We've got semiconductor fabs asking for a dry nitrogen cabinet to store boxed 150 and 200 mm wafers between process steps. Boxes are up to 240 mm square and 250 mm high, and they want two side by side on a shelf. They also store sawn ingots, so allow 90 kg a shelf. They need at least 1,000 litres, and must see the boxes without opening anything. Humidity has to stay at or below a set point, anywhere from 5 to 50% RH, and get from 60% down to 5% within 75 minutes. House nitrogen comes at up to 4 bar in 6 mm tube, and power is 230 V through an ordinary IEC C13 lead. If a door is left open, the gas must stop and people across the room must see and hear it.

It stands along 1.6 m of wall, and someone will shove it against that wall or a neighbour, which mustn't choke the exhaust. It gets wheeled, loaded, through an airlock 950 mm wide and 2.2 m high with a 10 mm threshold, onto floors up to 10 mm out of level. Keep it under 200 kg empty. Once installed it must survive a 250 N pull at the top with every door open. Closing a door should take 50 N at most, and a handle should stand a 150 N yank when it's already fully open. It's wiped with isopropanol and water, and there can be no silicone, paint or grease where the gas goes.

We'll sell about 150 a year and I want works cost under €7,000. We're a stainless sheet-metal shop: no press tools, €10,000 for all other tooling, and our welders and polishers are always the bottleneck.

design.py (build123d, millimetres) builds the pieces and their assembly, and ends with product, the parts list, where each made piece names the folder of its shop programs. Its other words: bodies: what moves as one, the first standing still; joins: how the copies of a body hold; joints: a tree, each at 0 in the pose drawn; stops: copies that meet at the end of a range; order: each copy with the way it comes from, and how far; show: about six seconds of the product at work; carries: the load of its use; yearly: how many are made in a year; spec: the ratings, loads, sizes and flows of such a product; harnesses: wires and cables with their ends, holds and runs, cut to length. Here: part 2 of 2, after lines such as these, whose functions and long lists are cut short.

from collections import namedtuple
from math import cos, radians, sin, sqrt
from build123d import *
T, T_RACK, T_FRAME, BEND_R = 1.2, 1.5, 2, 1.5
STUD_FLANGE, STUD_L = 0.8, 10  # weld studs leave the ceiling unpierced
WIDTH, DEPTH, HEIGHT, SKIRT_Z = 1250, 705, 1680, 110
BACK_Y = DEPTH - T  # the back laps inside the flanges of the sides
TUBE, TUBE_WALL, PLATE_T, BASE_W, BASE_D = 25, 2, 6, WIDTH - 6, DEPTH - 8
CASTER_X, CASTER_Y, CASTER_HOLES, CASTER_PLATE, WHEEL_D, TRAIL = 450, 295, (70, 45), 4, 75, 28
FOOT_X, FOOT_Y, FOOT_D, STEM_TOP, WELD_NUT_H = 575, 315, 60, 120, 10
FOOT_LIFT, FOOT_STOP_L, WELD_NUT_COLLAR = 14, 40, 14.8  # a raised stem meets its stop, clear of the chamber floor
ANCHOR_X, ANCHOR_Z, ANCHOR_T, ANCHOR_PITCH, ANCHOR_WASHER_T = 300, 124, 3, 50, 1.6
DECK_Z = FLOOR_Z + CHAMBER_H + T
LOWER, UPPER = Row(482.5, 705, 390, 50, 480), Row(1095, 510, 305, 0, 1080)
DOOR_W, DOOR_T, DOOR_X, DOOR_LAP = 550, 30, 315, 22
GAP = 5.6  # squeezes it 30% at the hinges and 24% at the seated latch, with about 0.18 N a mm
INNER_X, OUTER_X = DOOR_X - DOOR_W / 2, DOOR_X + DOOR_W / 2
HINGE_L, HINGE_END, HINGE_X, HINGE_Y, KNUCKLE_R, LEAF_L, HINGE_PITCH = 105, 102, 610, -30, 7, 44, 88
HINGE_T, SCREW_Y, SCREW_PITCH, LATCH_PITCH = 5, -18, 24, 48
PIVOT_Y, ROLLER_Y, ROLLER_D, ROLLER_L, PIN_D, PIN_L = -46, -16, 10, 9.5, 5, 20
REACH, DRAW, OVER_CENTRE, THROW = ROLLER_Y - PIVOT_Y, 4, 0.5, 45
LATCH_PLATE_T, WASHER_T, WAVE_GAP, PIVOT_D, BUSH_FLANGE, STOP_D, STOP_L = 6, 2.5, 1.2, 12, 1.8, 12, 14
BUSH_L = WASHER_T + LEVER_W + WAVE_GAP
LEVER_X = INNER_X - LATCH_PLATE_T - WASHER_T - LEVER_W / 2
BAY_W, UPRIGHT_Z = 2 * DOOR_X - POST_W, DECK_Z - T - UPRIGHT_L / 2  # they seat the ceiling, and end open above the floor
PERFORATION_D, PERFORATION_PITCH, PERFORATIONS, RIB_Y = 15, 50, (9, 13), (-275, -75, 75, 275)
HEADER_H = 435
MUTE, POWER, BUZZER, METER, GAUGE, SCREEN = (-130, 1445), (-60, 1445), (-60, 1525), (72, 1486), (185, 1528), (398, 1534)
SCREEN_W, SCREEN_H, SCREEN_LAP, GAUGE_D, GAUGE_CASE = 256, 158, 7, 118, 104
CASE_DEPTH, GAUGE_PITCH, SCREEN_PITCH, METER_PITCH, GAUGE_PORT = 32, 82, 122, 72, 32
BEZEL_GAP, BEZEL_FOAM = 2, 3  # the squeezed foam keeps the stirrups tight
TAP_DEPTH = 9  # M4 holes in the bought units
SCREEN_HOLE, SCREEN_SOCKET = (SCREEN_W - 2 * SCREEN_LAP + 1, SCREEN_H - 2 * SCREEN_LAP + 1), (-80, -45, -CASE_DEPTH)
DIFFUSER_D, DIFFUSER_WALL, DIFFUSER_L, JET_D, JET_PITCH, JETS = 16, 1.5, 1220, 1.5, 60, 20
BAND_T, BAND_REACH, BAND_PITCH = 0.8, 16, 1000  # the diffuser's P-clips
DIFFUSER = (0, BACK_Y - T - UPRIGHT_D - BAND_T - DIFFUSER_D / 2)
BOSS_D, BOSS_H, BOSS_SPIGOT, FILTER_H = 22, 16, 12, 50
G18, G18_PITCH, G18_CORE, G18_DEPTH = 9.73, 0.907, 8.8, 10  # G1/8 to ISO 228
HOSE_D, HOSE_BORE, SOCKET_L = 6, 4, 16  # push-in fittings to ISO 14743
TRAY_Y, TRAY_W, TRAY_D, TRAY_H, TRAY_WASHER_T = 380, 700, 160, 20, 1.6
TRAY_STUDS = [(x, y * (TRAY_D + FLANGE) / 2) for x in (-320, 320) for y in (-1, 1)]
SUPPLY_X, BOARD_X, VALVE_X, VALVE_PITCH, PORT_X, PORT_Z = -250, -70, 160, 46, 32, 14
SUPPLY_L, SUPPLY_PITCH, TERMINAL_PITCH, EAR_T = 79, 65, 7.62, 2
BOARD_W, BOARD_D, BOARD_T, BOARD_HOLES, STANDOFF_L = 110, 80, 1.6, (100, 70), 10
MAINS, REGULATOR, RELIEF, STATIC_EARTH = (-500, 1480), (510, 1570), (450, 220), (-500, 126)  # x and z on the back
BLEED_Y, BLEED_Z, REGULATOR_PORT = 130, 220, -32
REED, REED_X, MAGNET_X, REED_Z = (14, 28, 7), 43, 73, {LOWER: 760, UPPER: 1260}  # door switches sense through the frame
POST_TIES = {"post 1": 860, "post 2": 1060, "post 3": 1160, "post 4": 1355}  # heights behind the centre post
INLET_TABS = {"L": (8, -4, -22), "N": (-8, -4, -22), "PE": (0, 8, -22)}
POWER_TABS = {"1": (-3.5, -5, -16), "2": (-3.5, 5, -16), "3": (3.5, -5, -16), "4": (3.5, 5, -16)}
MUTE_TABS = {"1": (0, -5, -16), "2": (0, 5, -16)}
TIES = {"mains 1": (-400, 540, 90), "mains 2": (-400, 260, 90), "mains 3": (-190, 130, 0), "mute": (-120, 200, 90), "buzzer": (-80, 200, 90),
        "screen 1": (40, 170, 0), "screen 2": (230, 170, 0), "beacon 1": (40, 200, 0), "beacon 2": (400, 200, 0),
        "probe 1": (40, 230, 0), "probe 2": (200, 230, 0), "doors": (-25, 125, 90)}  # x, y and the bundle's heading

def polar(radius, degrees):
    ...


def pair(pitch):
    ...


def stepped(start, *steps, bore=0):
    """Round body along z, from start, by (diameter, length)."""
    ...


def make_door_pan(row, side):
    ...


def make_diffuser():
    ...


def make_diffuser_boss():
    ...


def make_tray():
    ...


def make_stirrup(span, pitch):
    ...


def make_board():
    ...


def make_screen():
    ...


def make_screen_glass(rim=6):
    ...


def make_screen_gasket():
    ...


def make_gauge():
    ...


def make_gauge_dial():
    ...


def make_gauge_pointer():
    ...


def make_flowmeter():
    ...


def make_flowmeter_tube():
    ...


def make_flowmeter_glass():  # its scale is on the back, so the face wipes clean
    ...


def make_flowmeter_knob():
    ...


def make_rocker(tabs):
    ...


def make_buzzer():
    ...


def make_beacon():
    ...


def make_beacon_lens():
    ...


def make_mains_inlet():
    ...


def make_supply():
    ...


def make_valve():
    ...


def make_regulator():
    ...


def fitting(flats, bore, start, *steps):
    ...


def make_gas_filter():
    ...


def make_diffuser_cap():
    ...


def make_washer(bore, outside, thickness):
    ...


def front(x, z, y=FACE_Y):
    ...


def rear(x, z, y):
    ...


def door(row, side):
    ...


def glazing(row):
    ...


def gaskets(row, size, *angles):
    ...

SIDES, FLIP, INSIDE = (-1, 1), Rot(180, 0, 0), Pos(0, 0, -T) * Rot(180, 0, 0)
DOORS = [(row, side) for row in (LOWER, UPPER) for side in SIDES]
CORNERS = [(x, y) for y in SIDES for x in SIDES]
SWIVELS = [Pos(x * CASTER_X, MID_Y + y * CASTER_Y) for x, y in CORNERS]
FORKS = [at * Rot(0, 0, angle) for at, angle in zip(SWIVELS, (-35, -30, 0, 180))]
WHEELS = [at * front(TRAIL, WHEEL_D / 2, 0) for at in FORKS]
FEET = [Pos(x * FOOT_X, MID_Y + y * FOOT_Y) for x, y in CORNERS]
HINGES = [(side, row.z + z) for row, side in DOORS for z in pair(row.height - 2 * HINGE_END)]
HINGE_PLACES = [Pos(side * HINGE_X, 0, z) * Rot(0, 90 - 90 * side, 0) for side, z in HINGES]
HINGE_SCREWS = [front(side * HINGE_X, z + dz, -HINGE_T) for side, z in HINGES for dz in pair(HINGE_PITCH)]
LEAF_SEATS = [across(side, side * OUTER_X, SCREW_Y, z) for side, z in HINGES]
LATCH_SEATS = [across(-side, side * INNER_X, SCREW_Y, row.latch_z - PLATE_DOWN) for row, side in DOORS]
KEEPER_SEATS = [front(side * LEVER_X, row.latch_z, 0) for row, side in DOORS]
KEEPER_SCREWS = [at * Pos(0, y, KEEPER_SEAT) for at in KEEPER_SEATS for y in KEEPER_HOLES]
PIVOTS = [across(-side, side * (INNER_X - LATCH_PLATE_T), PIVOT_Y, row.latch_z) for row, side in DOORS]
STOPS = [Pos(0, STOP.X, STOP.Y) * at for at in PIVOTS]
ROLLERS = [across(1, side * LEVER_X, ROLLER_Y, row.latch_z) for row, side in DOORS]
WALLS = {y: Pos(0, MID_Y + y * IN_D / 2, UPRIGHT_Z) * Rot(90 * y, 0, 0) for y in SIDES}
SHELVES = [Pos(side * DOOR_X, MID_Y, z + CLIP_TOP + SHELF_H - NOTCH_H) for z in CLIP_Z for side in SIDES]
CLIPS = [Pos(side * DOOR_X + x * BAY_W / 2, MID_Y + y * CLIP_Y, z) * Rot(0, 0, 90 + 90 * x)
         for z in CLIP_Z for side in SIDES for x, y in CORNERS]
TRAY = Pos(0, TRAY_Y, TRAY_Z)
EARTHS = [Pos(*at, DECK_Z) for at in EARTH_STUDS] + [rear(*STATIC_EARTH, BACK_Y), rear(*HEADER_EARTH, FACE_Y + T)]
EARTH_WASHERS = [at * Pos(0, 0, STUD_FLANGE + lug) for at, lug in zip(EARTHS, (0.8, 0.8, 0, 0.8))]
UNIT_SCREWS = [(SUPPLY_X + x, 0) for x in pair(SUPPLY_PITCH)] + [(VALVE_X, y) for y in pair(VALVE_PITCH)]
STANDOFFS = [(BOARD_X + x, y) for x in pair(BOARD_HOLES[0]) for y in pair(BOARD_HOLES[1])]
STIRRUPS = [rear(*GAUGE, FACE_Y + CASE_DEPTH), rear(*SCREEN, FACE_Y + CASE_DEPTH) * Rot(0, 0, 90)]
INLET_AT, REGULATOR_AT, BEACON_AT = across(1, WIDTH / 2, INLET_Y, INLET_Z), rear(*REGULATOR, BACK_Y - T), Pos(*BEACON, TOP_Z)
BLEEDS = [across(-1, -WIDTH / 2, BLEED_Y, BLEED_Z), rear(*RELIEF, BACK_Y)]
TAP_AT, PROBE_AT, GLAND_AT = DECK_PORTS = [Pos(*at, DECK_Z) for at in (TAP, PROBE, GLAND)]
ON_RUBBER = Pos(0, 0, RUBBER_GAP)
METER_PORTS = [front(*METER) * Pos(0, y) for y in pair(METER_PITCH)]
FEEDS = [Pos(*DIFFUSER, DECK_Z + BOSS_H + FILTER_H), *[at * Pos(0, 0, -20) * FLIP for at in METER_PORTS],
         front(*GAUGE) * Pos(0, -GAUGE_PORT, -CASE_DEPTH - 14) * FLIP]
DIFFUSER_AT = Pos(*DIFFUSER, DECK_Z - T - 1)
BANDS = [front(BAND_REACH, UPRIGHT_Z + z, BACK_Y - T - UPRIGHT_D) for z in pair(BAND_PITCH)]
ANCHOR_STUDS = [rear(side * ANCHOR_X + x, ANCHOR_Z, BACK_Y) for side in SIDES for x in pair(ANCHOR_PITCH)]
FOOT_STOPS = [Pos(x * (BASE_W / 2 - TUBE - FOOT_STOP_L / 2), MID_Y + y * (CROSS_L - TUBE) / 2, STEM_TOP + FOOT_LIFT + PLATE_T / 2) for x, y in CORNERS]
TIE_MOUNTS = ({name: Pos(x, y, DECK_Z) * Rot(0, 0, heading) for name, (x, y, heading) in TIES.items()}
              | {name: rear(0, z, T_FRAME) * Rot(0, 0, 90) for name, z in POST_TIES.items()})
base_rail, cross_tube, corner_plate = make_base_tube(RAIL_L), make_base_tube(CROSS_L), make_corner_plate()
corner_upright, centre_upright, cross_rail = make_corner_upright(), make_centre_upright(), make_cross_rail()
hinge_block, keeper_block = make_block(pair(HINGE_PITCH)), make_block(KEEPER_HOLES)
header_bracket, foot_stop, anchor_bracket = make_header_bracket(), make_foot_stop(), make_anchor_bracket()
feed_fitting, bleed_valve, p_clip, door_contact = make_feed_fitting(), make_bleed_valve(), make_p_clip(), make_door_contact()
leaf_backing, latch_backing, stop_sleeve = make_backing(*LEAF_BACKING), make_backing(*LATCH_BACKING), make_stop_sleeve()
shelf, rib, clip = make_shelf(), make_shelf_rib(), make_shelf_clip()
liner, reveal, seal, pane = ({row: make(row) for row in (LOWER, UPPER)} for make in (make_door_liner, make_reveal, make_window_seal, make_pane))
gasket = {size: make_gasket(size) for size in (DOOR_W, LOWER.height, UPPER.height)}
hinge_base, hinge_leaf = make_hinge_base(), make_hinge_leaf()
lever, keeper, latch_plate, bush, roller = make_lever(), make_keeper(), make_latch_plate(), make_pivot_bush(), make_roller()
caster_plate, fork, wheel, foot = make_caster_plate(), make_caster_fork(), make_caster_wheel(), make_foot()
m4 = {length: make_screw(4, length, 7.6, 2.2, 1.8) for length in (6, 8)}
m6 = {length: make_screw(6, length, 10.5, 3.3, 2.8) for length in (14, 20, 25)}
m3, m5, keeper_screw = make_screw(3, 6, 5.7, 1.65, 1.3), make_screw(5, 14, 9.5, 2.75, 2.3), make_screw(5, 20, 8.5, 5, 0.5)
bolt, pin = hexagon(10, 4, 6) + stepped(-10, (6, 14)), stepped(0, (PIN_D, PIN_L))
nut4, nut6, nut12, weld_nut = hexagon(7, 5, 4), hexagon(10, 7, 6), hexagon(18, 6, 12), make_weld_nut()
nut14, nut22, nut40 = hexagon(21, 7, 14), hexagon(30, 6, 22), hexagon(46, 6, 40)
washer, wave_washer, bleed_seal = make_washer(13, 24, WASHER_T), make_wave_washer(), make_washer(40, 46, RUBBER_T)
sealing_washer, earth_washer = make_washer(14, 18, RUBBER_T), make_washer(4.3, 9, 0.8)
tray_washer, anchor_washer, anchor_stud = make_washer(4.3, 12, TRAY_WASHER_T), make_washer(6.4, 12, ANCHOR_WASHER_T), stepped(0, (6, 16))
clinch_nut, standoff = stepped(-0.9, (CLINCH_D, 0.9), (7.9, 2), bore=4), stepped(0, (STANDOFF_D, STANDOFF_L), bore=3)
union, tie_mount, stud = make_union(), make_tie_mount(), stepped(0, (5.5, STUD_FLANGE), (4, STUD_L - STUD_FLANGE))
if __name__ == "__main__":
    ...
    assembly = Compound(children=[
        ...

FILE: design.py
        *[at * Pos(0, 0, SKIRT_Z + PLATE_T / 2) * Rot(90 - 90 * y, 90 - 90 * x, 0) * corner_plate for at, (x, y) in zip(SWIVELS, CORNERS)],  # Corner plate
        *[at * caster_plate for at in SWIVELS],  # Caster plate
        *[at * fork for at in FORKS],  # Caster fork
        *[at * wheel for at in WHEELS],  # Caster wheel
        *[at * hole * Pos(0, 0, SKIRT_Z - CASTER_PLATE) * FLIP * bolt for at in SWIVELS for hole in GridLocations(*CASTER_HOLES, 2, 2)],  # Caster bolt
        *[at * Pos(0, 0, SKIRT_Z) * FLIP * weld_nut for at in FEET],  # Weld nut
        *[at * Pos(0, 0, SKIRT_Z - WELD_NUT_H) * FLIP * nut12 for at in FEET],  # Lock nut
        *[at * foot for at in FEET],  # Levelling foot
        *[at * foot_stop for at in FOOT_STOPS],  # Foot stop
        *[Pos(side * ANCHOR_X, BACK_Y, ANCHOR_Z) * Rot(0, 0, 90) * anchor_bracket for side in SIDES],  # Anchor bracket
        *[at * Pos(0, 0, -T) * anchor_stud for at in ANCHOR_STUDS],  # Anchor stud
        *[at * Pos(0, 0, ANCHOR_T) * anchor_washer for at in ANCHOR_STUDS],  # Anchor washer
        *[at * Pos(0, 0, ANCHOR_T + ANCHOR_WASHER_T) * nut6 for at in ANCHOR_STUDS],  # Anchor nut

        *[WALLS[y] * Rot(0, 0, 90 - 90 * x) * Pos(DOOR_X + BAY_W / 2, 0) * corner_upright for x, y in CORNERS],  # Corner upright
        *[WALLS[y] * centre_upright for y in SIDES],  # Centre upright
        *[front(side * DOOR_X, LOWER.z + LOWER.height / 2 + 2.5, T_FRAME) * Rot(0, 0, 90) * cross_rail for side in SIDES],  # Cross rail
        *[at * clip for at in CLIPS],  # Shelf clip
        *[at * shelf for at in SHELVES],  # Shelf
        *[at * Pos(0, y, -T_RACK) * Rot(0, 0, 90) * rib for at in SHELVES for y in RIB_Y],  # Shelf rib

        door(LOWER, -1) * make_door_pan(LOWER, -1),  # Lower left door
        door(LOWER, 1) * make_door_pan(LOWER, 1),  # Lower right door
        door(UPPER, -1) * make_door_pan(UPPER, -1),  # Upper left door
        door(UPPER, 1) * make_door_pan(UPPER, 1),  # Upper right door
        *[door(LOWER, side) * Pos(0, 0, -DOOR_T) * liner[LOWER] for side in SIDES],  # Lower liner
        *[door(UPPER, side) * Pos(0, 0, -DOOR_T) * liner[UPPER] for side in SIDES],  # Upper liner
        *[at * Pos(0, 0, -T) * reveal[LOWER] for at in glazing(LOWER)],  # Lower reveal
        *[at * Pos(0, 0, -T) * reveal[UPPER] for at in glazing(UPPER)],  # Upper reveal
        *[at * seal[LOWER] for at in glazing(LOWER)],  # Lower window seal
        *[at * seal[UPPER] for at in glazing(UPPER)],  # Upper window seal
        *[at * pane[LOWER] for at in glazing(LOWER)],  # Lower pane
        *[at * pane[UPPER] for at in glazing(UPPER)],  # Upper pane
        *[at * gasket[DOOR_W] for row in (LOWER, UPPER) for at in gaskets(row, row.height, 0, 180)],  # Cross gasket
        *[at * gasket[LOWER.height] for at in gaskets(LOWER, DOOR_W, 90, 270)],  # Lower side gasket
        *[at * gasket[UPPER.height] for at in gaskets(UPPER, DOOR_W, 90, 270)],  # Upper side gasket
        *[rear(side * MAGNET_X, REED_Z[row], -GAP) * door_contact for row, side in DOORS],  # Door magnet
        *[rear(side * REED_X, REED_Z[row], T_FRAME) * door_contact for row, side in DOORS],  # Door switch

        *[at * hinge_base for at in HINGE_PLACES],  # Hinge base
        *[at * hinge_leaf for at in HINGE_PLACES],  # Hinge leaf
        *[front(side * HINGE_X, z, T_FRAME) * hinge_block for side, z in HINGES],  # Hinge block
        *[at * Pos(0, 0, -T) * leaf_backing for at in LEAF_SEATS],  # Leaf backing
        *[at * m5 for at in HINGE_SCREWS],  # Hinge screw
        *[at * Pos(0, y, HINGE_T) * m5 for at in LEAF_SEATS for y in pair(SCREW_PITCH)],  # Leaf screw

        *[Pos(side * LEVER_X, PIVOT_Y, row.latch_z) * lever for row, side in DOORS],  # Latch lever
        *[Pos(side * (INNER_X - LATCH_PLATE_T / 2), PIVOT_Y, row.latch_z) * latch_plate for row, side in DOORS],  # Latch plate
        *[at * Pos(0, 0, -T) * latch_backing for at in LATCH_SEATS],  # Latch backing
        *[at * Pos(0, y, LATCH_PLATE_T) * m6[14] for at in LATCH_SEATS for y in pair(LATCH_PITCH)],  # Latch screw
        *[at * stop_sleeve for at in STOPS],  # Stop sleeve
        *[at * Pos(0, 0, STOP_L) * m6[20] for at in STOPS],  # Stop screw
        *[at * bush for at in PIVOTS],  # Pivot bush
        *[at * washer for at in PIVOTS],  # Thrust washer
        *[at * Pos(0, 0, BUSH_L - WAVE_GAP / 2) * wave_washer for at in PIVOTS],  # Wave washer
        *[at * Pos(0, 0, BUSH_L + BUSH_FLANGE) * m6[25] for at in PIVOTS],  # Pivot screw
        *[Pos(side * LEVER_X, 0, row.latch_z) * keeper for row, side in DOORS],  # Keeper
        *[at * Pos(0, 0, -T_FRAME) * keeper_block for at in KEEPER_SEATS],  # Keeper block
        *[at * keeper_screw for at in KEEPER_SCREWS],  # Keeper screw
        *[at * roller for at in ROLLERS],  # Roller
        *[at * Pos(0, 0, -PIN_L / 2) * pin for at in ROLLERS],  # Roller pin

        front(*SCREEN) * make_screen(),  # Touchscreen
        front(*SCREEN) * make_screen_glass(),  # Touchscreen glass
        front(*SCREEN) * make_screen_gasket(),  # Touchscreen gasket
        front(*GAUGE) * make_gauge(),  # Gauge
        front(*GAUGE) * make_gauge_dial(),  # Gauge dial
        front(*GAUGE) * make_gauge_pointer(),  # Gauge pointer
        front(*GAUGE) * stepped(9, (GAUGE_D - 20, 2)),  # Gauge glass
        front(*GAUGE) * make_washer(GAUGE_CASE + 1, GAUGE_D - 2, BEZEL_FOAM),  # Gauge gasket
        STIRRUPS[0] * make_stirrup(GAUGE_D, GAUGE_PITCH),  # Gauge stirrup
        STIRRUPS[1] * make_stirrup(SCREEN_H, SCREEN_PITCH),  # Screen stirrup
        *[at * Pos(x, 0, T_RACK) * m4[8] for at, pitch in zip(STIRRUPS, (GAUGE_PITCH, SCREEN_PITCH)) for x in pair(pitch)],  # Stirrup screw
        front(*METER) * make_flowmeter(),  # Flowmeter
        front(*METER) * make_flowmeter_tube(),  # Flowmeter tube
        front(*METER) * make_flowmeter_glass(),  # Flowmeter glass
        METER_PORTS[0] * make_flowmeter_knob(),  # Flowmeter knob
        front(*POWER) * make_rocker(POWER_TABS),  # Power switch
        front(*MUTE) * make_rocker(MUTE_TABS),  # Mute switch
        front(*BUZZER) * make_buzzer(),  # Buzzer
        BEACON_AT * make_beacon(),  # Beacon
        BEACON_AT * make_beacon_lens(),  # Beacon lens
        rear(*MAINS, BACK_Y) * make_mains_inlet(),  # Mains inlet

        *[at * union for at in (INLET_AT, TAP_AT * ON_RUBBER)],  # Bulkhead union
        *[at * ON_RUBBER * bleed_valve for at in BLEEDS],  # Bleed valve
        *[at * bleed_seal for at in BLEEDS],  # Bleed seal
        *[at * INSIDE * nut40 for at in BLEEDS],  # Bleed nut
        *[at * sealing_washer for at in DECK_PORTS],  # Sealing washer
        *[at * INSIDE * nut14 for at in DECK_PORTS],  # Ceiling nut
        PROBE_AT * ON_RUBBER * stepped(-60, (12, 44), (14, 16), (20, 14)),  # Humidity probe
        GLAND_AT * ON_RUBBER * fitting(17, 2.8, -10, (14, 10), (15, 18)),  # Wire gland
        *[at * INSIDE * nut14 for at in (INLET_AT, *METER_PORTS)],  # Panel nut
        *[at * INSIDE * nut22 for at in (front(*BUZZER), BEACON_AT)],  # Ring nut
        DIFFUSER_AT * make_diffuser(),  # Diffuser
        DIFFUSER_AT * Pos(0, 0, -DIFFUSER_L) * make_diffuser_cap(),  # Diffuser cap
        *[at * p_clip for at in BANDS],  # Diffuser clip
        *[at * Pos(0, 0, 2 * BAND_T) * m4[8] for at in BANDS],  # Clip screw
        Pos(*DIFFUSER, DECK_Z) * make_diffuser_boss(),  # Diffuser boss
        Pos(*DIFFUSER, DECK_Z + BOSS_H) * make_gas_filter(),  # Gas filter
        *[at * feed_fitting for at in FEEDS],  # Feed fitting
        REGULATOR_AT * make_regulator(),  # Regulator
        REGULATOR_AT * Pos(0, 0, T) * nut40,  # Regulator nut
        TRAY * make_tray(),  # Tray
        TRAY * Pos(SUPPLY_X, 0) * make_supply(),  # Power supply
        TRAY * Pos(VALVE_X, 0) * make_valve(),  # Solenoid valve
        *[TRAY * Pos(x, y, EAR_T) * m4[8] for x, y in UNIT_SCREWS],  # Unit screw
        TRAY * Pos(BOARD_X, 0, STANDOFF_L - T_RACK) * make_board(),  # Control board
        *[TRAY * Pos(x, y, -T_RACK) * standoff for x, y in STANDOFFS],  # Standoff
        *[TRAY * Pos(x, y, STANDOFF_L - T_RACK + BOARD_T) * m3 for x, y in STANDOFFS],  # Board screw
        *[Pos(x, TRAY_Y + y, DECK_Z) * stud for x, y in TRAY_STUDS],  # Tray stud
        *[Pos(x, TRAY_Y + y, DECK_Z + T_RACK) * tray_washer for x, y in TRAY_STUDS],  # Tray washer
        *[Pos(x, TRAY_Y + y, DECK_Z + T_RACK + TRAY_WASHER_T) * nut4 for x, y in TRAY_STUDS],  # Tray nut
        *[at * stud for at in EARTHS],  # Earth stud
        *[at * earth_washer for at in EARTH_WASHERS],  # Earth washer
        *[at * Pos(0, 0, 0.8) * nut4 for at in EARTH_WASHERS],  # Earth nut
        *[at * tie_mount for at in TIE_MOUNTS.values()],  # Tie mount
    ])


# The product
UP, DOWN, LEFT, RIGHT, OUT, BACK = (0, 0, 1), (0, 0, -1), (-1, 0, 0), (1, 0, 0), (0, -1, 0), (0, 1, 0)
PANS = ["Lower left door-1", "Lower right door-1", "Upper left door-1", "Upper right door-1"]
SIDE_OF = {-1: "Left side-1", 1: "Right side-1"}
WALL_OF = {-1: "Front frame-1", 1: "Back-1"}
SHELL = [*SIDE_OF.values(), *WALL_OF.values()]


def copies(name, count=1, lot=0):
    """Names of the copies in one of several equal lots."""
    return [f"{name}-{lot * count + i + 1}" for i in range(count)]


def of_door(name, i, count=1):
    return copies(f"{('Lower', 'Upper')[i // 2]} {name}", count, i % 2)


def made(names, material="stainless steel 304", finish="stainless steel"):
    return {name: {"folder": name.lower().replace(" ", "_"), "material": material, "finish": finish} for name in names.split(", ")}


def bought(what, finish, material, grams, *threads):
    return {"bought": what, "finish": finish, "material": material, "grams": grams, "threads": list(threads)}


def thread(d, pitch, start, end, y=0, x=0, male=True):
    return {"male": male, "d": d, "pitch": pitch, "from": [x, y, start], "to": [x, y, end]}


def port_thread(mouth, way, y=0):
    return thread(G18, G18_PITCH, mouth, mouth + way * G18_DEPTH, y, male=False)


def put(names, way=UP, travel=60):
    return {"put": [names] if isinstance(names, str) else names, "from": way, "travel": travel}


def lead(names, *path):
    return {"put": names, "path": path}


def join(how, names, *others):
    return [[name, other, how] for name in ([names] if isinstance(names, str) else names) for other in others]


def hinge(name, on, at, axis, **more):
    return {"name": name, "type": "hinge", "on": on, "moves": name, "at": at, "axis": axis, **more}


def spot(at, x=0, y=0, z=0):
    return list((at * Pos(x, y, z)).position)


CASTER, HINGE = "heavy-duty swivel caster 75 mm with brake, 110 mm high, 300 kg", "stainless edge-mount hinge 105 mm"
HMI, DIAL = "touchscreen 10.1 inch, RS-485, 24 V 7 W", "differential pressure gauge 0-60 Pa, glass window"
ROTAMETER, LIGHT = "panel flowmeter 5-50 L/min with needle valve, glass tube and face, stainless body, 6 bar", "LED alarm beacon 24 V 2 W"
STEEL, BRASS = "stainless steel 304", "brass"
SCREEN_HOLES = [thread(4, 0.7, -CASE_DEPTH, TAP_DEPTH - CASE_DEPTH, y, male=False) for y in pair(SCREEN_PITCH)]
GAUGE_HOLES = [thread(4, 0.7, -CASE_DEPTH, TAP_DEPTH - CASE_DEPTH, x=x, male=False) for x in pair(GAUGE_PITCH)]
# Levers and keepers are CF8, the casting grade of 304
# Door gaskets are skinned closed-cell EPDM sponge, ASTM D1056 2A1 (20 kPa at 25%), peroxide cured and post-baked
# Fasteners are A2; those of casters, hinges, latches and keepers go in with thread lock
pieces = {
    **made("Front frame, Left side, Right side, Back, Roof, Header, Service cover, Lower left door, Lower right door, Upper left door, "
           "Upper right door, Lower liner, Upper liner, Lower reveal, Upper reveal, Latch lever, Latch plate, Keeper", finish="polished stainless steel"),
    **made("Floor, Ceiling, Base rail, Base crossmember, Corner plate, Corner upright, Centre upright, Cross rail, Shelf clip, Shelf, "
           "Shelf rib, Hinge block, Keeper block, Leaf backing, Latch backing, Stop sleeve, Gauge stirrup, Screen stirrup, Diffuser, Diffuser boss, Tray, "
           "Header bracket, Foot stop, Anchor bracket"),
    **made("Cross gasket, Lower side gasket, Upper side gasket", "foam", "black rubber"),
    **made("Pivot bush, Roller", "brass C360", "nickel"),
    **made("Control board", "FR4", "green plastic"),
    **{name: {"bought": size, "finish": "stainless steel"} for name, size in {
        "Clinch nut": "CLINCH M4", "Cover screw": "ISO7380 M4x6", "Stirrup screw": "ISO7380 M4x8", "Unit screw": "ISO7380 M4x8",
        "Caster bolt": "ISO4017 M6x10", "Lock nut": "ISO4035 M12", "Hinge screw": "ISO7380 M5x14", "Leaf screw": "ISO7380 M5x14",
        "Latch screw": "ISO7380 M6x14", "Pivot screw": "ISO7380 M6x25", "Keeper screw": "ISO4762 M5x20", "Stop screw": "ISO7380 M6x20",
        "Roller pin": "ISO2338 5x20", "Ceiling nut": "ISO4035 M14x1", "Panel nut": "ISO4035 M14x1", "Standoff": "STANDOFF M3x10",
        "Board screw": "ISO7380 M3x6", "Header screw": "ISO7380 M4x6", "Tray nut": "ISO10511 M4", "Earth nut": "ISO10511 M4",
        "Earth washer": "ISO7089 M4", "Clip screw": "ISO7380 M4x8", "Anchor stud": "STUD M6x16", "Anchor washer": "ISO7089 M6",
        "Anchor nut": "ISO7040 M6"}.items()},
    **{name: bought("weld stud ISO 13918 PT M4 x 10, A2", "stainless steel", STEEL, 1, thread(4, 0.7, 1.4, STUD_L))
       for name in ("Tray stud", "Earth stud")},
    "Thrust washer": {"bought": "NYLON M12"},
    "Wave washer": bought("wave spring washer 13 x 22 x 0.3, three waves, 1.8 high free", "stainless steel", "stainless spring steel 301", 0.6) | {"flexible": True},
    "Tray washer": bought("thick washer DIN 7349 M4, A2", "stainless steel", STEEL, 1.2),
    "Weld nut": bought("weld nut DIN 929 M12, A2", "stainless steel", STEEL, 14, thread(12, 1.75, 0, WELD_NUT_H, male=False)),
    "Ring nut": bought("lock nut M22 x 1.5", "nickel", BRASS, 20, thread(22, 1.5, 0, 6, male=False)),
    **{name: bought("lock nut M40 x 1.5, A2", "stainless steel", STEEL, 28, thread(40, 1.5, 0, 6, male=False)) for name in ("Bleed nut", "Regulator nut")},
    "Bleed seal": bought("EPDM sealing washer 40 x 46 x 1.5", "black rubber", "rubber EPDM", 0.7),
    "Sealing washer": bought("EPDM sealing washer 14 x 18 x 1.5", "black rubber", "rubber EPDM", 0.2),
    "Levelling foot": bought("levelling foot M12, 60 mm pad, 500 kg", "polished stainless steel", STEEL, 220, thread(12, 1.75, 31, STEM_TOP)),
    "Caster plate": bought(CASTER, "zinc steel", "steel", 230),
    "Caster fork": bought(CASTER, "zinc steel", "steel", 330),
    "Caster wheel": bought(CASTER, "dark grey plastic", "PA6", 140),
    "Hinge base": bought(HINGE, "polished stainless steel", STEEL, 210),
    "Hinge leaf": bought(HINGE, "polished stainless steel", STEEL, 120),
    "Lower pane": bought("toughened glass 327 x 372 x 5", "clear", "glass", 1490),
    "Upper pane": bought("toughened glass 327 x 287 x 5", "clear", "glass", 1150),
    "Lower window seal": bought("self-locking EPDM glazing profile for 1.2 and 5 mm, 1.4 m", "black rubber", "rubber EPDM", 260),
    "Upper window seal": bought("self-locking EPDM glazing profile for 1.2 and 5 mm, 1.2 m", "black rubber", "rubber EPDM", 225),
    "Touchscreen": bought(HMI, "aluminium", "aluminium", 750, *SCREEN_HOLES),
    "Touchscreen glass": bought(HMI, "#1c46b4 plastic", "glass", 170),
    "Touchscreen gasket": bought(HMI, "black rubber", "foam", 3),
    "Gauge gasket": bought(DIAL, "black rubber", "foam", 1),
    "Gauge": bought(DIAL, "chrome", "aluminium", 420, *GAUGE_HOLES, port_thread(-CASE_DEPTH - 14, 1, -GAUGE_PORT)),
    "Gauge dial": bought(DIAL, "white paint", "aluminium", 20),
    "Gauge pointer": bought(DIAL, "black paint", "aluminium", 1),
    "Gauge glass": bought(DIAL, "clear", "glass", 38),
    "Flowmeter": bought(ROTAMETER, "stainless steel", STEEL, 450, *[thread(14, 1, 0, -20, y) for y in pair(METER_PITCH)],
                        *[port_thread(-20, 1, y) for y in pair(METER_PITCH)], thread(6, 0.5, 26, 18.5, -METER_PITCH / 2, male=False)),
    "Flowmeter tube": bought(ROTAMETER, "clear", "glass", 8),
    "Flowmeter glass": bought(ROTAMETER, "clear", "glass", 7),
    "Flowmeter knob": bought(ROTAMETER, "black plastic", "ABS", 10, thread(6, 0.5, 20, 33)),
    "Power switch": bought("lit two-pole rocker switch 250 V 6 A, snap-in", "#e0202a plastic", "PA6", 6),
    "Mute switch": bought("rocker switch 24 V 6 A, snap-in", "#9a1c30 plastic", "PA6", 5),
    "Buzzer": bought("panel buzzer 22 mm, 24 V 0.5 W", "#9a1c30 plastic", "PC", 20, thread(22, 1.5, 0, -18)),
    "Beacon": bought(LIGHT, "aluminium", "aluminium", 240, thread(22, 1.5, 0, -16)),
    "Beacon lens": bought(LIGHT, "#a82840 plastic", "PC", 40),
    "Mains inlet": bought("IEC C14 inlet with fuse 250 V T1A, snap-in", "black plastic", "PA6 V0", 20),
    "Power supply": bought("enclosed power supply 100-240 V to 24 V 25 W, covered terminals, flange mount", "aluminium", "aluminium", 200),
    "Solenoid valve": bought("solenoid valve on a foot bracket, normally closed, 24 V 3 W, 6 mm push-in", "black plastic", STEEL, 180),
    "Regulator": bought("panel regulator 0.5-4 bar with a gauge in its knob, 6 mm push-in", "aluminium", "aluminium", 280, thread(40, 1.5, 0, 10)),
    "Gas filter": bought("in-line gas filter 0.01 micron, 100 L/min, G1/8 with seal", "stainless steel", STEEL, 80,
                         thread(G18, G18_PITCH, 0, -7), port_thread(FILTER_H, -1)),
    "Diffuser cap": bought("EPDM end cap for 16 mm tube", "black rubber", "rubber EPDM", 2),
    "Diffuser clip": bought("P-clip 16 mm, unlined, A2", "stainless steel", STEEL, 6),
    "Door switch": bought("reed door switch 24 V 0.1 A with PTFE leads, 35 mm range, self-adhesive", "white plastic", "ABS", 4),
    "Door magnet": bought("encased magnet for a reed door contact, self-adhesive", "white plastic", "ABS", 9),
    "Wire gland": bought("cable gland M14 x 1 with a two-hole insert for 1 mm wires", "nickel", BRASS, 25, thread(14, 1, 0, -10)),
    "Bulkhead union": bought("push-in bulkhead union 6 mm", "nickel", BRASS, 25, thread(14, 1, 0, -16)),
    "Feed fitting": bought("push-in fitting 6 mm, G1/8 with seal", "nickel", BRASS, 12, thread(G18, G18_PITCH, 0, -7)),
    "Bleed valve": bought("hooded one-way bleed valve 10 Pa", "stainless steel", STEEL, 150, thread(40, 1.5, 0, -12)),
    "Humidity probe": bought("humidity sensor probe 2% RH, I2C, 5 V", "stainless steel", STEEL, 40, thread(14, 1, 0, -16)),
    "Tie mount": bought("adhesive cable tie mount 19 x 19", "white plastic", "PA6", 1),
}

bodies = {"cabinet": [], "flow knob": ["Flowmeter knob-1"]}
joints = [hinge("flow knob", "cabinet", spot(METER_PORTS[0]), OUT, type="screw", pitch=0.5, range=[-3 * 360, 3 * 360],
                holds_by=["Flowmeter-1", "Flowmeter knob-1"])]
stops = []
MOUNT_OF = dict(zip(TIE_MOUNTS, copies("Tie mount", len(TIE_MOUNTS))))
DECK_MOUNTS, POST_MOUNTS = ([MOUNT_OF[name] for name in names] for names in (TIES, POST_TIES))

# Chamber seams with their corner reliefs, door seams, the boss and the hinge and keeper blocks are laser welded gas-tight all round;
# studs are stud welded; base, uprights, stiffeners, brackets, backings and the ceiling's nuts are stitch or spot welded.
joins = [
    *join("weld", copies("Base crossmember", 5), *copies("Base rail", 2), "Floor-1"),
    *join("weld", "Floor-1", *copies("Base rail", 2)),
    *join("weld", ["Floor-1", "Ceiling-1", "Roof-1"], *SHELL),
    *join("weld", SIDE_OF.values(), *WALL_OF.values()),
    *join("weld", ["Centre upright-1", *copies("Header bracket", 4), *copies("Cross rail", 2), *copies("Hinge block", 8), *copies("Keeper block", 4)],
          "Front frame-1"),
    *join("weld", "Centre upright-2", "Back-1"),
    *join("weld", "Ceiling-1", "Diffuser boss-1", *copies("Ceiling nut", 3), *copies("Tray stud", 4), *copies("Earth stud", 2)),
    *join("weld", "Back-1", "Earth stud-3"),
    *join("weld", "Header-1", "Earth stud-4"),
    # Self-clinched, of the hardened grade for stainless sheet
    *join("press", copies("Clinch nut", 8) + copies("Anchor stud", 4), "Back-1"),
    *[[nut, bracket, "press"] for nut, bracket in zip(copies("Clinch nut", 4, 2), copies("Header bracket", 4))],
    *join("press", copies("Clinch nut", 4, 3) + copies("Standoff", 4), "Tray-1"),
    *join("press", copies("Clinch nut", 2, 8), "Centre upright-2"),
    *join("press", "Diffuser cap-1", "Diffuser-1"),
    *join("clamp", copies("Diffuser clip", 2), "Diffuser-1"),
    *join("snap", ["Power switch-1", "Mute switch-1"], "Header-1"),
    *join("snap", "Mains inlet-1", "Back-1"),
    *join("glue", "Flowmeter glass-1", "Flowmeter-1"),  # bonded by its maker, outside the gas
    *join("glue", DECK_MOUNTS, "Ceiling-1"),
    *join("glue", POST_MOUNTS + copies("Door switch", 4), "Front frame-1"),
]

for i, (x, y) in enumerate(CORNERS):
    n, raised = i + 1, -360 * FOOT_LIFT / 1.75
    joins += join("weld", f"Corner plate-{n}", f"Base rail-{1 + i // 2}", f"Base crossmember-{3 + x}", f"Base crossmember-{3 + 2 * x}", f"Weld nut-{n}")
    joins += join("weld", f"Foot stop-{n}", f"Base rail-{1 + i // 2}", f"Base crossmember-{3 + 2 * x}")
    joins += join("weld", f"Corner upright-{n}", SIDE_OF[x], WALL_OF[y])
    bodies |= {f"swivel {n}": [f"Caster fork-{n}"], f"wheel {n}": [f"Caster wheel-{n}"],
               f"foot {n}": [f"Levelling foot-{n}"], f"lock nut {n}": [f"Lock nut-{n}"]}
    joints += [hinge(f"swivel {n}", "cabinet", spot(SWIVELS[i], z=94), UP),
               hinge(f"wheel {n}", f"swivel {n}", spot(WHEELS[i]), list(WHEELS[i].z_axis.direction)),
               hinge(f"foot {n}", "cabinet", spot(FEET[i], z=SKIRT_Z), DOWN, type="screw", pitch=1.75, range=[raised, 20 * 360],
                     after={f"lock nut {n}": 9 * 360}, comes_out=True),  # the nut is fully engaged for the first 10 mm down
               hinge(f"lock nut {n}", f"foot {n}", spot(FEET[i], z=SKIRT_Z - WELD_NUT_H), DOWN, type="screw", pitch=1.75, range=[0, 36 * 360])]
    stops += [{"joint": f"foot {n}", "at": raised, "between": [f"Levelling foot-{n}", f"Foot stop-{n}"]}]

shelf_steps, door_steps = [], []
for i, (row, side) in enumerate(DOORS):
    n, skin, outward, inward = i + 1, PANS[i], (side, 0, 0), (-side, 0, 0)
    [inner], [collar], [rubber], [glass] = (of_door(name, i) for name in ("liner", "reveal", "window seal", "pane"))
    plates = copies("Leaf backing", 2, i) + [f"Latch backing-{n}"]
    strips = copies("Cross gasket", 2, i), of_door("side gasket", i, 2)
    pivot = [f"{name}-{n}" for name in ("Thrust washer", "Latch lever", "Wave washer", "Pivot bush", "Pivot screw")]
    bodies[f"lever {n}"] = [pivot[1]]
    bodies[f"roller {n}"] = [f"Roller-{n}"]
    bodies[f"door {n}"] = [skin, inner, collar, rubber, glass, *plates, *strips[0], *strips[1], *copies("Hinge leaf", 2, i), *copies("Leaf screw", 4, i),
                           f"Door magnet-{n}", f"Latch plate-{n}", f"Stop sleeve-{n}", f"Stop screw-{n}", *copies("Latch screw", 2, i), pivot[0], *pivot[2:]]
    joins += [*join("weld", [inner, collar, *plates], skin), *join("weld", inner, collar),
              *join("glue", strips[0], *strips[1]),  # mitres vulcanised in a jig into one frame
              *join("glue", [*strips[0], *strips[1], f"Door magnet-{n}"], inner),  # low-outgassing acrylic tape, which peels off for renewal
              *join("press", f"Roller pin-{n}", f"Keeper-{n}"),
              *join("weld", copies("Shelf rib", 4, i), f"Shelf-{n}"), *join("rests", f"Shelf-{n}", *copies("Shelf clip", 4, i))]
    # Each clip is hooked through two slots, and its weight and load keep it there
    joins += [[clip, f"Corner upright-{k + 1}" if x == side else f"Centre upright-{1 + k // 2}", "rests"]
              for k, (clip, (x, y)) in enumerate(zip(copies("Shelf clip", 4, i), CORNERS))]
    # At 0 the door is drawn in as far as the hook's crest takes it; latched, it eases out by OVER_CENTRE into the seat
    joints += [hinge(f"door {n}", "cabinet", [side * HINGE_X, HINGE_Y, row.z], [0, 0, side], range=[0, 180], after={f"lever {n}": THROW}, holds_by="hand"),
               hinge(f"lever {n}", f"door {n}", [side * LEVER_X, PIVOT_Y, row.latch_z], LEFT, range=[0, THROW], holds_by=[pivot[2], pivot[1]]),
               hinge(f"roller {n}", "cabinet", spot(ROLLERS[i]), RIGHT)]
    stops += [{"joint": f"door {n}", "at": 180, "between": [f"Hinge leaf-{2 * n}", f"Hinge base-{2 * n}"]},
              {"joint": f"lever {n}", "at": 0, "between": [pivot[1], f"Roller-{n}"]},
              {"joint": f"lever {n}", "at": THROW, "between": [pivot[1], f"Stop sleeve-{n}"]}]
    shelf_steps += [{"group": f"shelf {n}", "steps": [put(f"Shelf-{n}"), put(copies("Shelf rib", 4, i), DOWN)]},
                    lead([f"@shelf {n}"], (0, 0, 60), (0, -DEPTH - 60, 0))]
    door_steps += [
        {"group": f"gasket {n}", "steps": [put(strips[0]), put(strips[1], BACK)]},
        {"group": f"door {n}", "steps": [
            put(skin), put([collar, *plates], BACK), put(inner, BACK),
            {"put": [rubber], "in_place": "wound"}, put(glass, OUT),  # pushed on round the edge, its ends bonded, and the pane corded in
            put(f"@gasket {n}", BACK), put(f"Door magnet-{n}", BACK),
            put(copies("Hinge leaf", 2, i) + copies("Hinge base", 2, i), outward), put(copies("Leaf screw", 4, i), outward),
            put(f"Latch plate-{n}", inward), put([f"Stop sleeve-{n}", *copies("Latch screw", 2, i)], inward),
            *[put(name, inward) for name in (f"Stop screw-{n}", *pivot)]]},
        put(f"@door {n}", OUT, 100), put(copies("Hinge screw", 4, i), OUT),
        {"group": f"keeper {n}", "steps": [put(f"Keeper-{n}"), put(f"Roller-{n}", DOWN), put(f"Roller pin-{n}", RIGHT)]},
        lead([f"@keeper {n}"], (0, -5, 22), (0, 0, 10), (0, -90, 0)), put(copies("Keeper screw", 2, i), OUT)]

order = [
    put(copies("Base rail", 2)), put(copies("Base crossmember", 5)), put(copies("Foot stop", 4)),
    put(copies("Corner plate", 4), DOWN), put(copies("Weld nut", 4), DOWN), put("Floor-1"),
    *[{"group": f"bracket {n}", "steps": [put(f"Header bracket-{n}"), put(nut, UP if n < 3 else DOWN)]} for n, nut in enumerate(copies("Clinch nut", 4, 2), 1)],
    {"group": "frame", "steps": [put("Front frame-1"), put(copies("Hinge block", 8) + copies("Keeper block", 4) + copies("Cross rail", 2), BACK),
                                 *[put(f"@bracket {n}", OUT) for n in range(1, 5)]]},
    {"group": "back", "steps": [put("Back-1"), put(copies("Anchor stud", 4), OUT), put("Earth stud-3", BACK)]},
    {"group": "ceiling", "steps": [put("Ceiling-1"), put(["Diffuser boss-1", *copies("Tray stud", 4), *copies("Earth stud", 2)]),
                                   put(copies("Ceiling nut", 3), DOWN)]},
    # Floor and wall seams are welded from inside the bare, open shell and leak tested before any upright covers them
    put("@frame", OUT), put("@back", BACK), put("Left side-1", LEFT), put("Right side-1", RIGHT),
    {"group": "rear upright", "steps": [put("Centre upright-2"), put(copies("Clinch nut", 2, 8), BACK)]},
    put(["Centre upright-1", *copies("Corner upright", 4)], UP, HEIGHT), put("@rear upright", UP, HEIGHT),
    # The ceiling lies on the uprights and is welded from above, along its flanges
    put("@ceiling", UP, HEADER_H), put(copies("Clinch nut", 8), OUT), put("Roof-1"),
    put(copies("Caster plate", 4) + copies("Caster fork", 4) + copies("Caster wheel", 4), DOWN),
    *[lead(copies("Caster bolt", 16)[i::2], (0, 0, -11), (0, 90 * y, 0), (0, 0, -SKIRT_Z)) for i, y in enumerate(SIDES)],
    put(copies("Lock nut", 4), DOWN), put(copies("Levelling foot", 4), DOWN),
    put(copies("Anchor bracket", 2), BACK), put(copies("Anchor washer", 4), BACK), put(copies("Anchor nut", 4), BACK),
    put("Bulkhead union-1", RIGHT), put("Panel nut-1", LEFT), put("Bleed seal-1", LEFT), put("Bleed valve-1", LEFT), put("Bleed nut-1", RIGHT),
    put("Bleed seal-2", BACK), put("Bleed valve-2", BACK), put(["Bleed nut-2", "Regulator-1"], OUT), put("Regulator nut-1", BACK),
    put(copies("Sealing washer", 3)), put(["Bulkhead union-2", "Humidity probe-1", "Wire gland-1", *DECK_MOUNTS], UP, 100),
    lead(POST_MOUNTS, (0, 100, 0), (DOOR_X, 0, -100), (0, -200, 0)),
    *[lead(copies("Door switch", 4)[i::2], (0, 20, 0), (-x * REED_X, 0, 0), (0, 80, 0), (x * DOOR_X, 0, 0), (0, -200, 0)) for i, x in enumerate(SIDES)],
    {"group": "diffuser", "steps": [put("Diffuser-1"), put("Diffuser clip-2", UP, 150), put("Diffuser clip-1", DOWN, 150), put("Diffuser cap-1", DOWN)]},
    # It is passed in aslant through a lower door and swung up onto the boss
    lead(["@diffuser"], (*polar(650, -65), -450)) | {"turn": {"at": spot(DIFFUSER_AT, *polar(300, -65), -5), "axis": [*polar(1, 205), 0], "angle": 56}},
    lead(copies("Clip screw", 2), (0, -100, 0), (DOOR_X, 0, -50), (0, -DEPTH, 0)),
    put(["Beacon-1", "Beacon lens-1"]), put("Ring nut-2", DOWN),
    put(["Mains inlet-1", "Earth washer-3"], BACK), put("Earth nut-3", BACK),
    {"group": "tray", "steps": [put("Tray-1"), put(copies("Standoff", 4) + copies("Clinch nut", 4, 3), DOWN),
                                put(["Power supply-1", "Solenoid valve-1", "Control board-1"]), put(copies("Unit screw", 4) + copies("Board screw", 4))]},
    lead(["@tray"], (0, 0, 60), (0, 450, 0)), put(copies("Tray washer", 4) + copies("Earth washer", 2)), put(copies("Tray nut", 4) + copies("Earth nut", 2)),
    put("Gas filter-1"), put("Feed fitting-1"),
    {"group": "header", "steps": [
        put("Header-1"), put("Earth stud-4", BACK),
        put(["Touchscreen-1", "Touchscreen glass-1", "Touchscreen gasket-1", "Gauge-1", "Gauge dial-1", "Gauge pointer-1", "Gauge glass-1", "Gauge gasket-1",
             "Flowmeter-1", "Flowmeter tube-1", "Flowmeter glass-1", "Flowmeter knob-1", "Power switch-1", "Mute switch-1", "Buzzer-1"], OUT),
        put(["Gauge stirrup-1", "Screen stirrup-1", "Panel nut-2", "Panel nut-3", "Ring nut-1", "Earth washer-4"], BACK),
        put([*copies("Stirrup screw", 4), *copies("Feed fitting", 4)[1:], "Earth nut-4"], BACK)]},
    put("@header", OUT, 100), put(copies("Header screw", 2), DOWN), put(copies("Header screw", 2, 1)),
    *[lead(copies("Shelf clip", 16)[i::2], (0, 0, 7), (-40 * x, 0, 0), (0, 0, -40), (0, -DEPTH, 0)) for i, x in enumerate(SIDES)],
    *shelf_steps, *door_steps, put("Service cover-1", BACK), put(copies("Cover screw", 8), BACK),
]


def end(copy, by, place, at=(0, 0, 0), out=BACK, **more):
    return {"on": f"{copy}-1" if "-" not in copy else copy, "by": by, "at": spot(place, *at), "out": out, **more}


def tabs(copy, place, pins, out):
    return end(copy, "spade 4.8", place, (0, 0, min(z for x, y, z in pins.values())), out, pins={pin: spot(place, *at) for pin, at in pins.items()})


def ties(bundle_d, *names):
    return {name: {"tie": MOUNT_OF[name], "at": spot(at, z=4.6 + bundle_d / 2), "along": list(at.x_axis.direction)}
            for name, at in TIE_MOUNTS.items() if name in names}


def board_lead(name, ref, unit, via, amps, nets):
    """Wires from a socket of the control board, pin for pin, to one unit."""
    return {"name": name, "after": "@tray", "ends": {"board": {"board": "Control board-1", "ref": ref}, "unit": unit},
            "holds": ties(3.4, *via), "runs": [{"via": ["board", *via, "unit"], "cover": "twisted"}],
            "wires": [[net, f"board.{n}", f"unit.{n}", f"AWG22 {colour}" if amps > 0.5 else f"AWG24 {colour}", amps if n < 3 else 0.01]
                      for n, (net, colour) in enumerate(zip(nets.split(), ("red", "black", "white", "yellow")), 1)]}


def hose(name, start, finish, *via, after="@tray"):
    return {"name": name, "after": after, "ends": {"a": start, "b": finish}, "runs": [["a", *via, "b"]],
            "cables": [{"kind": "blue PU hose 6x4", "colour": "blue", "d": HOSE_D, "from": "a", "to": "b"}]}


def terminals(middle):
    """Some of the supply's row of five, by their middle in pitches."""
    return end("Power supply", "ferrule", TRAY, (SUPPLY_X + middle * TERMINAL_PITCH, -SUPPLY_L / 2, 12), OUT, row=RIGHT, pitch=TERMINAL_PITCH)


def valve_port(side):
    return end("Solenoid valve", "fitting", TRAY, (VALVE_X + side * PORT_X, 0, PORT_Z), (side, 0, 0))


def regulator_port(side):
    return end("Regulator", "fitting", REGULATOR_AT, (0, side * PORT_X, REGULATOR_PORT), (0, 0, side))


def feed(n):
    return end(f"Feed fitting-{n}", "fitting", FEEDS[n - 1], (0, 0, SOCKET_L), list(FEEDS[n - 1].z_axis.direction))


SHEATHED = {"kind": "2x0.75 mains cable", "d": 5.6}
harnesses = [
    {"name": "Mains", "after": "@tray",
     "ends": {"inlet": tabs("Mains inlet", rear(*MAINS, BACK_Y), INLET_TABS, OUT), "switch": tabs("Power switch", front(*POWER), POWER_TABS, BACK),
              "supply": terminals(-1),
              **{f"earth{n}": end(f"Earth stud-{n}", "ring M4", EARTHS[n - 1], (0, 0, STUD_FLANGE), out, row=axis)
                 for n, out, axis in ((1, LEFT, UP), (2, RIGHT, UP), (4, RIGHT, BACK))}},
     "holds": ties(5.6, "mains 1", "mains 2") | ties(11, "mains 3"),
     "runs": [["inlet", 190, "mains 1", 310, "mains 2", 285, "mains 3", 260, "switch"],
              ["supply", 250, "mains 3"], ["inlet", 150, "earth1"], ["supply", 135, "earth2"], ["earth2", 360, "earth4"]],
     "cables": [{**SHEATHED, "from": "inlet", "to": "switch", "cores": [["L", "L", "1", "brown", 0.3], ["N", "N", "3", "blue", 0.3]]},
                {**SHEATHED, "from": "switch", "to": "supply", "cores": [["L1", "2", "1", "brown", 0.3], ["N1", "4", "2", "blue", 0.3]]}],
     "wires": [["PE", *ends, "0.75 mm2 green-yellow"] for ends in (("inlet.PE", "earth1.1"), ("supply.3", "earth2.1"), ("earth2.1", "earth4.1"))]},
    board_lead("24 V lead", "J1", terminals(1.5), [180], 0.7, "VIN GND"),

    board_lead("Screen lead", "J2", end("Touchscreen", "pluggable 3.81 4", front(*SCREEN), SCREEN_SOCKET, row=RIGHT),
               [260, "screen 1", 200, "screen 2", 270], 0.3, "+24V GND A B"),
    board_lead("Probe lead", "J3", end("Humidity probe", "lead", PROBE_AT, (0, 0, 14), UP),
               [175, "probe 1", 165, "probe 2", 155], 0.01, "+5V GND SDA SCL"),
    board_lead("Valve lead", "J4", end("Solenoid valve", "lead", TRAY, (VALVE_X - 15, 0, 50), LEFT), [200], 0.13, "+24V VALVE_LOW"),
    board_lead("Buzzer lead", "J5", end("Buzzer", "lead", front(*BUZZER), (0, 0, -40)), [180, "buzzer", 280], 0.02, "+24V BUZZER_LOW"),
    board_lead("Beacon lead", "J6", end("Beacon", "lead", BEACON_AT, (0, 0, -16), DOWN),
               [220, "beacon 1", 375, "beacon 2", 460], 0.09, "+24V BEACON_LOW"),
    board_lead("Mute lead", "J7", tabs("Mute switch", front(*MUTE), MUTE_TABS, BACK),
               [180, "mute", 270, [-135, 90, DECK_Z + 65]], 0.01, "SWITCH GND"),
    # One loop through all four switches: an open door or a broken wire shuts the gas off and raises the alarm
    {"name": "Door loop", "after": "@tray",
     "ends": {"board": {"board": "Control board-1", "ref": "J9", "fitted_in_place": True},
              **{f"door{n}": end(f"Door switch-{n}", "lead", rear(side * REED_X, REED_Z[row], T_FRAME), (0, REED[1] / 2, REED[2] / 2), UP)
                 for n, (row, side) in enumerate(DOORS, 1)}},
     "holds": ties(2.4, "doors", *POST_TIES) | {"gland": {"by": "Wire gland-1", "at": spot(GLAND_AT, z=5), "along": UP}},
     "runs": [["board", 305, "doors", 125, "gland", 75, "post 4", 200, "post 3", 103, "post 2", 205, "post 1", 110, "door1"],
              ["post 1", 110, "door2"], ["post 4", 110, "door3"], ["post 4", 110, "door4"]],
     "wires": [[*wire.split(), "AWG24 PTFE white", 0.01] for wire in (
         "LOOP board.1 door3.1", "LINK1 door3.2 door4.1", "LINK2 door4.2 door1.1", "LINK3 door1.2 door2.1", "GND door2.2 board.2")]},
    hose("Inlet hose", end("Bulkhead union-1", "fitting", INLET_AT, (0, 0, -20), LEFT), regulator_port(-1), 175),
    hose("Valve hose", regulator_port(1), valve_port(1), 600),
    hose("Meter hose", valve_port(-1), feed(2), 480),
    hose("Purge hose", feed(3), feed(1), 760, after="Feed fitting-1"),
    hose("Gauge hose", feed(4), end("Bulkhead union-2", "fitting", TAP_AT * ON_RUBBER, (0, 0, 14), UP), 310),
    hose("Supply hose", end("Bulkhead union-1", "fitting", INLET_AT, (0, 0, 14), RIGHT),
         {"by": "open", "at": [590, DEPTH + 30, 950], "out": [0.5, -0.1, 0.85]}, 595, [718, DEPTH - 15, 1260], after="Service cover-1"),
]

WETTED = {1: "Floor, Ceiling, Diffuser, Diffuser boss, Diffuser cap, Gas filter, Regulator, Solenoid valve, Flowmeter, Flowmeter tube, Humidity probe, Wire gland",
          2: "Centre upright, Cross rail, Lower liner, Upper liner, Lower reveal, Upper reveal, Lower pane, Upper pane, "
             "Lower window seal, Upper window seal, Bulkhead union, Bleed valve, Bleed nut, Diffuser clip, Clip screw", 3: "Ceiling nut",
          4: "Corner upright, Shelf, Keeper block, Lower side gasket, Upper side gasket, Feed fitting, Door switch, Door magnet",
          8: "Hinge block, Cross gasket", 16: "Shelf clip, Shelf rib"}
product = {
    "name": "Stainless nitrogen wafer storage cabinet",
    "yearly": 150,
    "pieces": pieces, "bodies": bodies, "joins": joins, "joints": joints, "stops": stops, "order": order, "harnesses": harnesses,
    "spec": {"volts": 230, "watts": 25, "bar": 4, "wafer": 200, "range_c": [15, 35], "meets": ["N2"], "grams": 181000,
             "wetted": [*SHELL, *PANS, *[copy for count, names in WETTED.items() for name in names.split(", ") for copy in copies(name, count)]],
             "mates": [["Diffuser boss-1", "G1/8"], ["Bulkhead union-1", "push-in 6", spot(INLET_AT, z=14), RIGHT], ["Mains inlet-1", "IEC C14"]],
             # The last stretch of the path, after the hoses and valves; its pressure is 0.05 bar at the filter, and falls to 10 Pa in the chamber
             "flows": [{"of": "nitrogen", "bar": 0.05, "in": spot(FEEDS[0], z=12), "out": spot(BLEEDS[0], z=4), "bore": 1.5}],
             "loads": [{"joint": f"lever {n}", "newtons": 200} for n in range(1, 5)]},
    "carries": [{"on": [shelf], "newtons": 1000} for shelf in copies("Shelf", 4)],
    "show": [{"move": {"lever 4": THROW, "lever 1": THROW}, "seconds": 0.6},
             {"move": {"door 4": 105, "door 1": 105}, "seconds": 1.7},
             {"light": True, "seconds": 0.5},
             {"move": {"door 4": 0, "door 1": 0}, "seconds": 1.7},
             {"move": {"lever 4": 0, "lever 1": 0}, "seconds": 0.6},
             {"move": {"flow knob": 360}, "seconds": 0.9}],
}
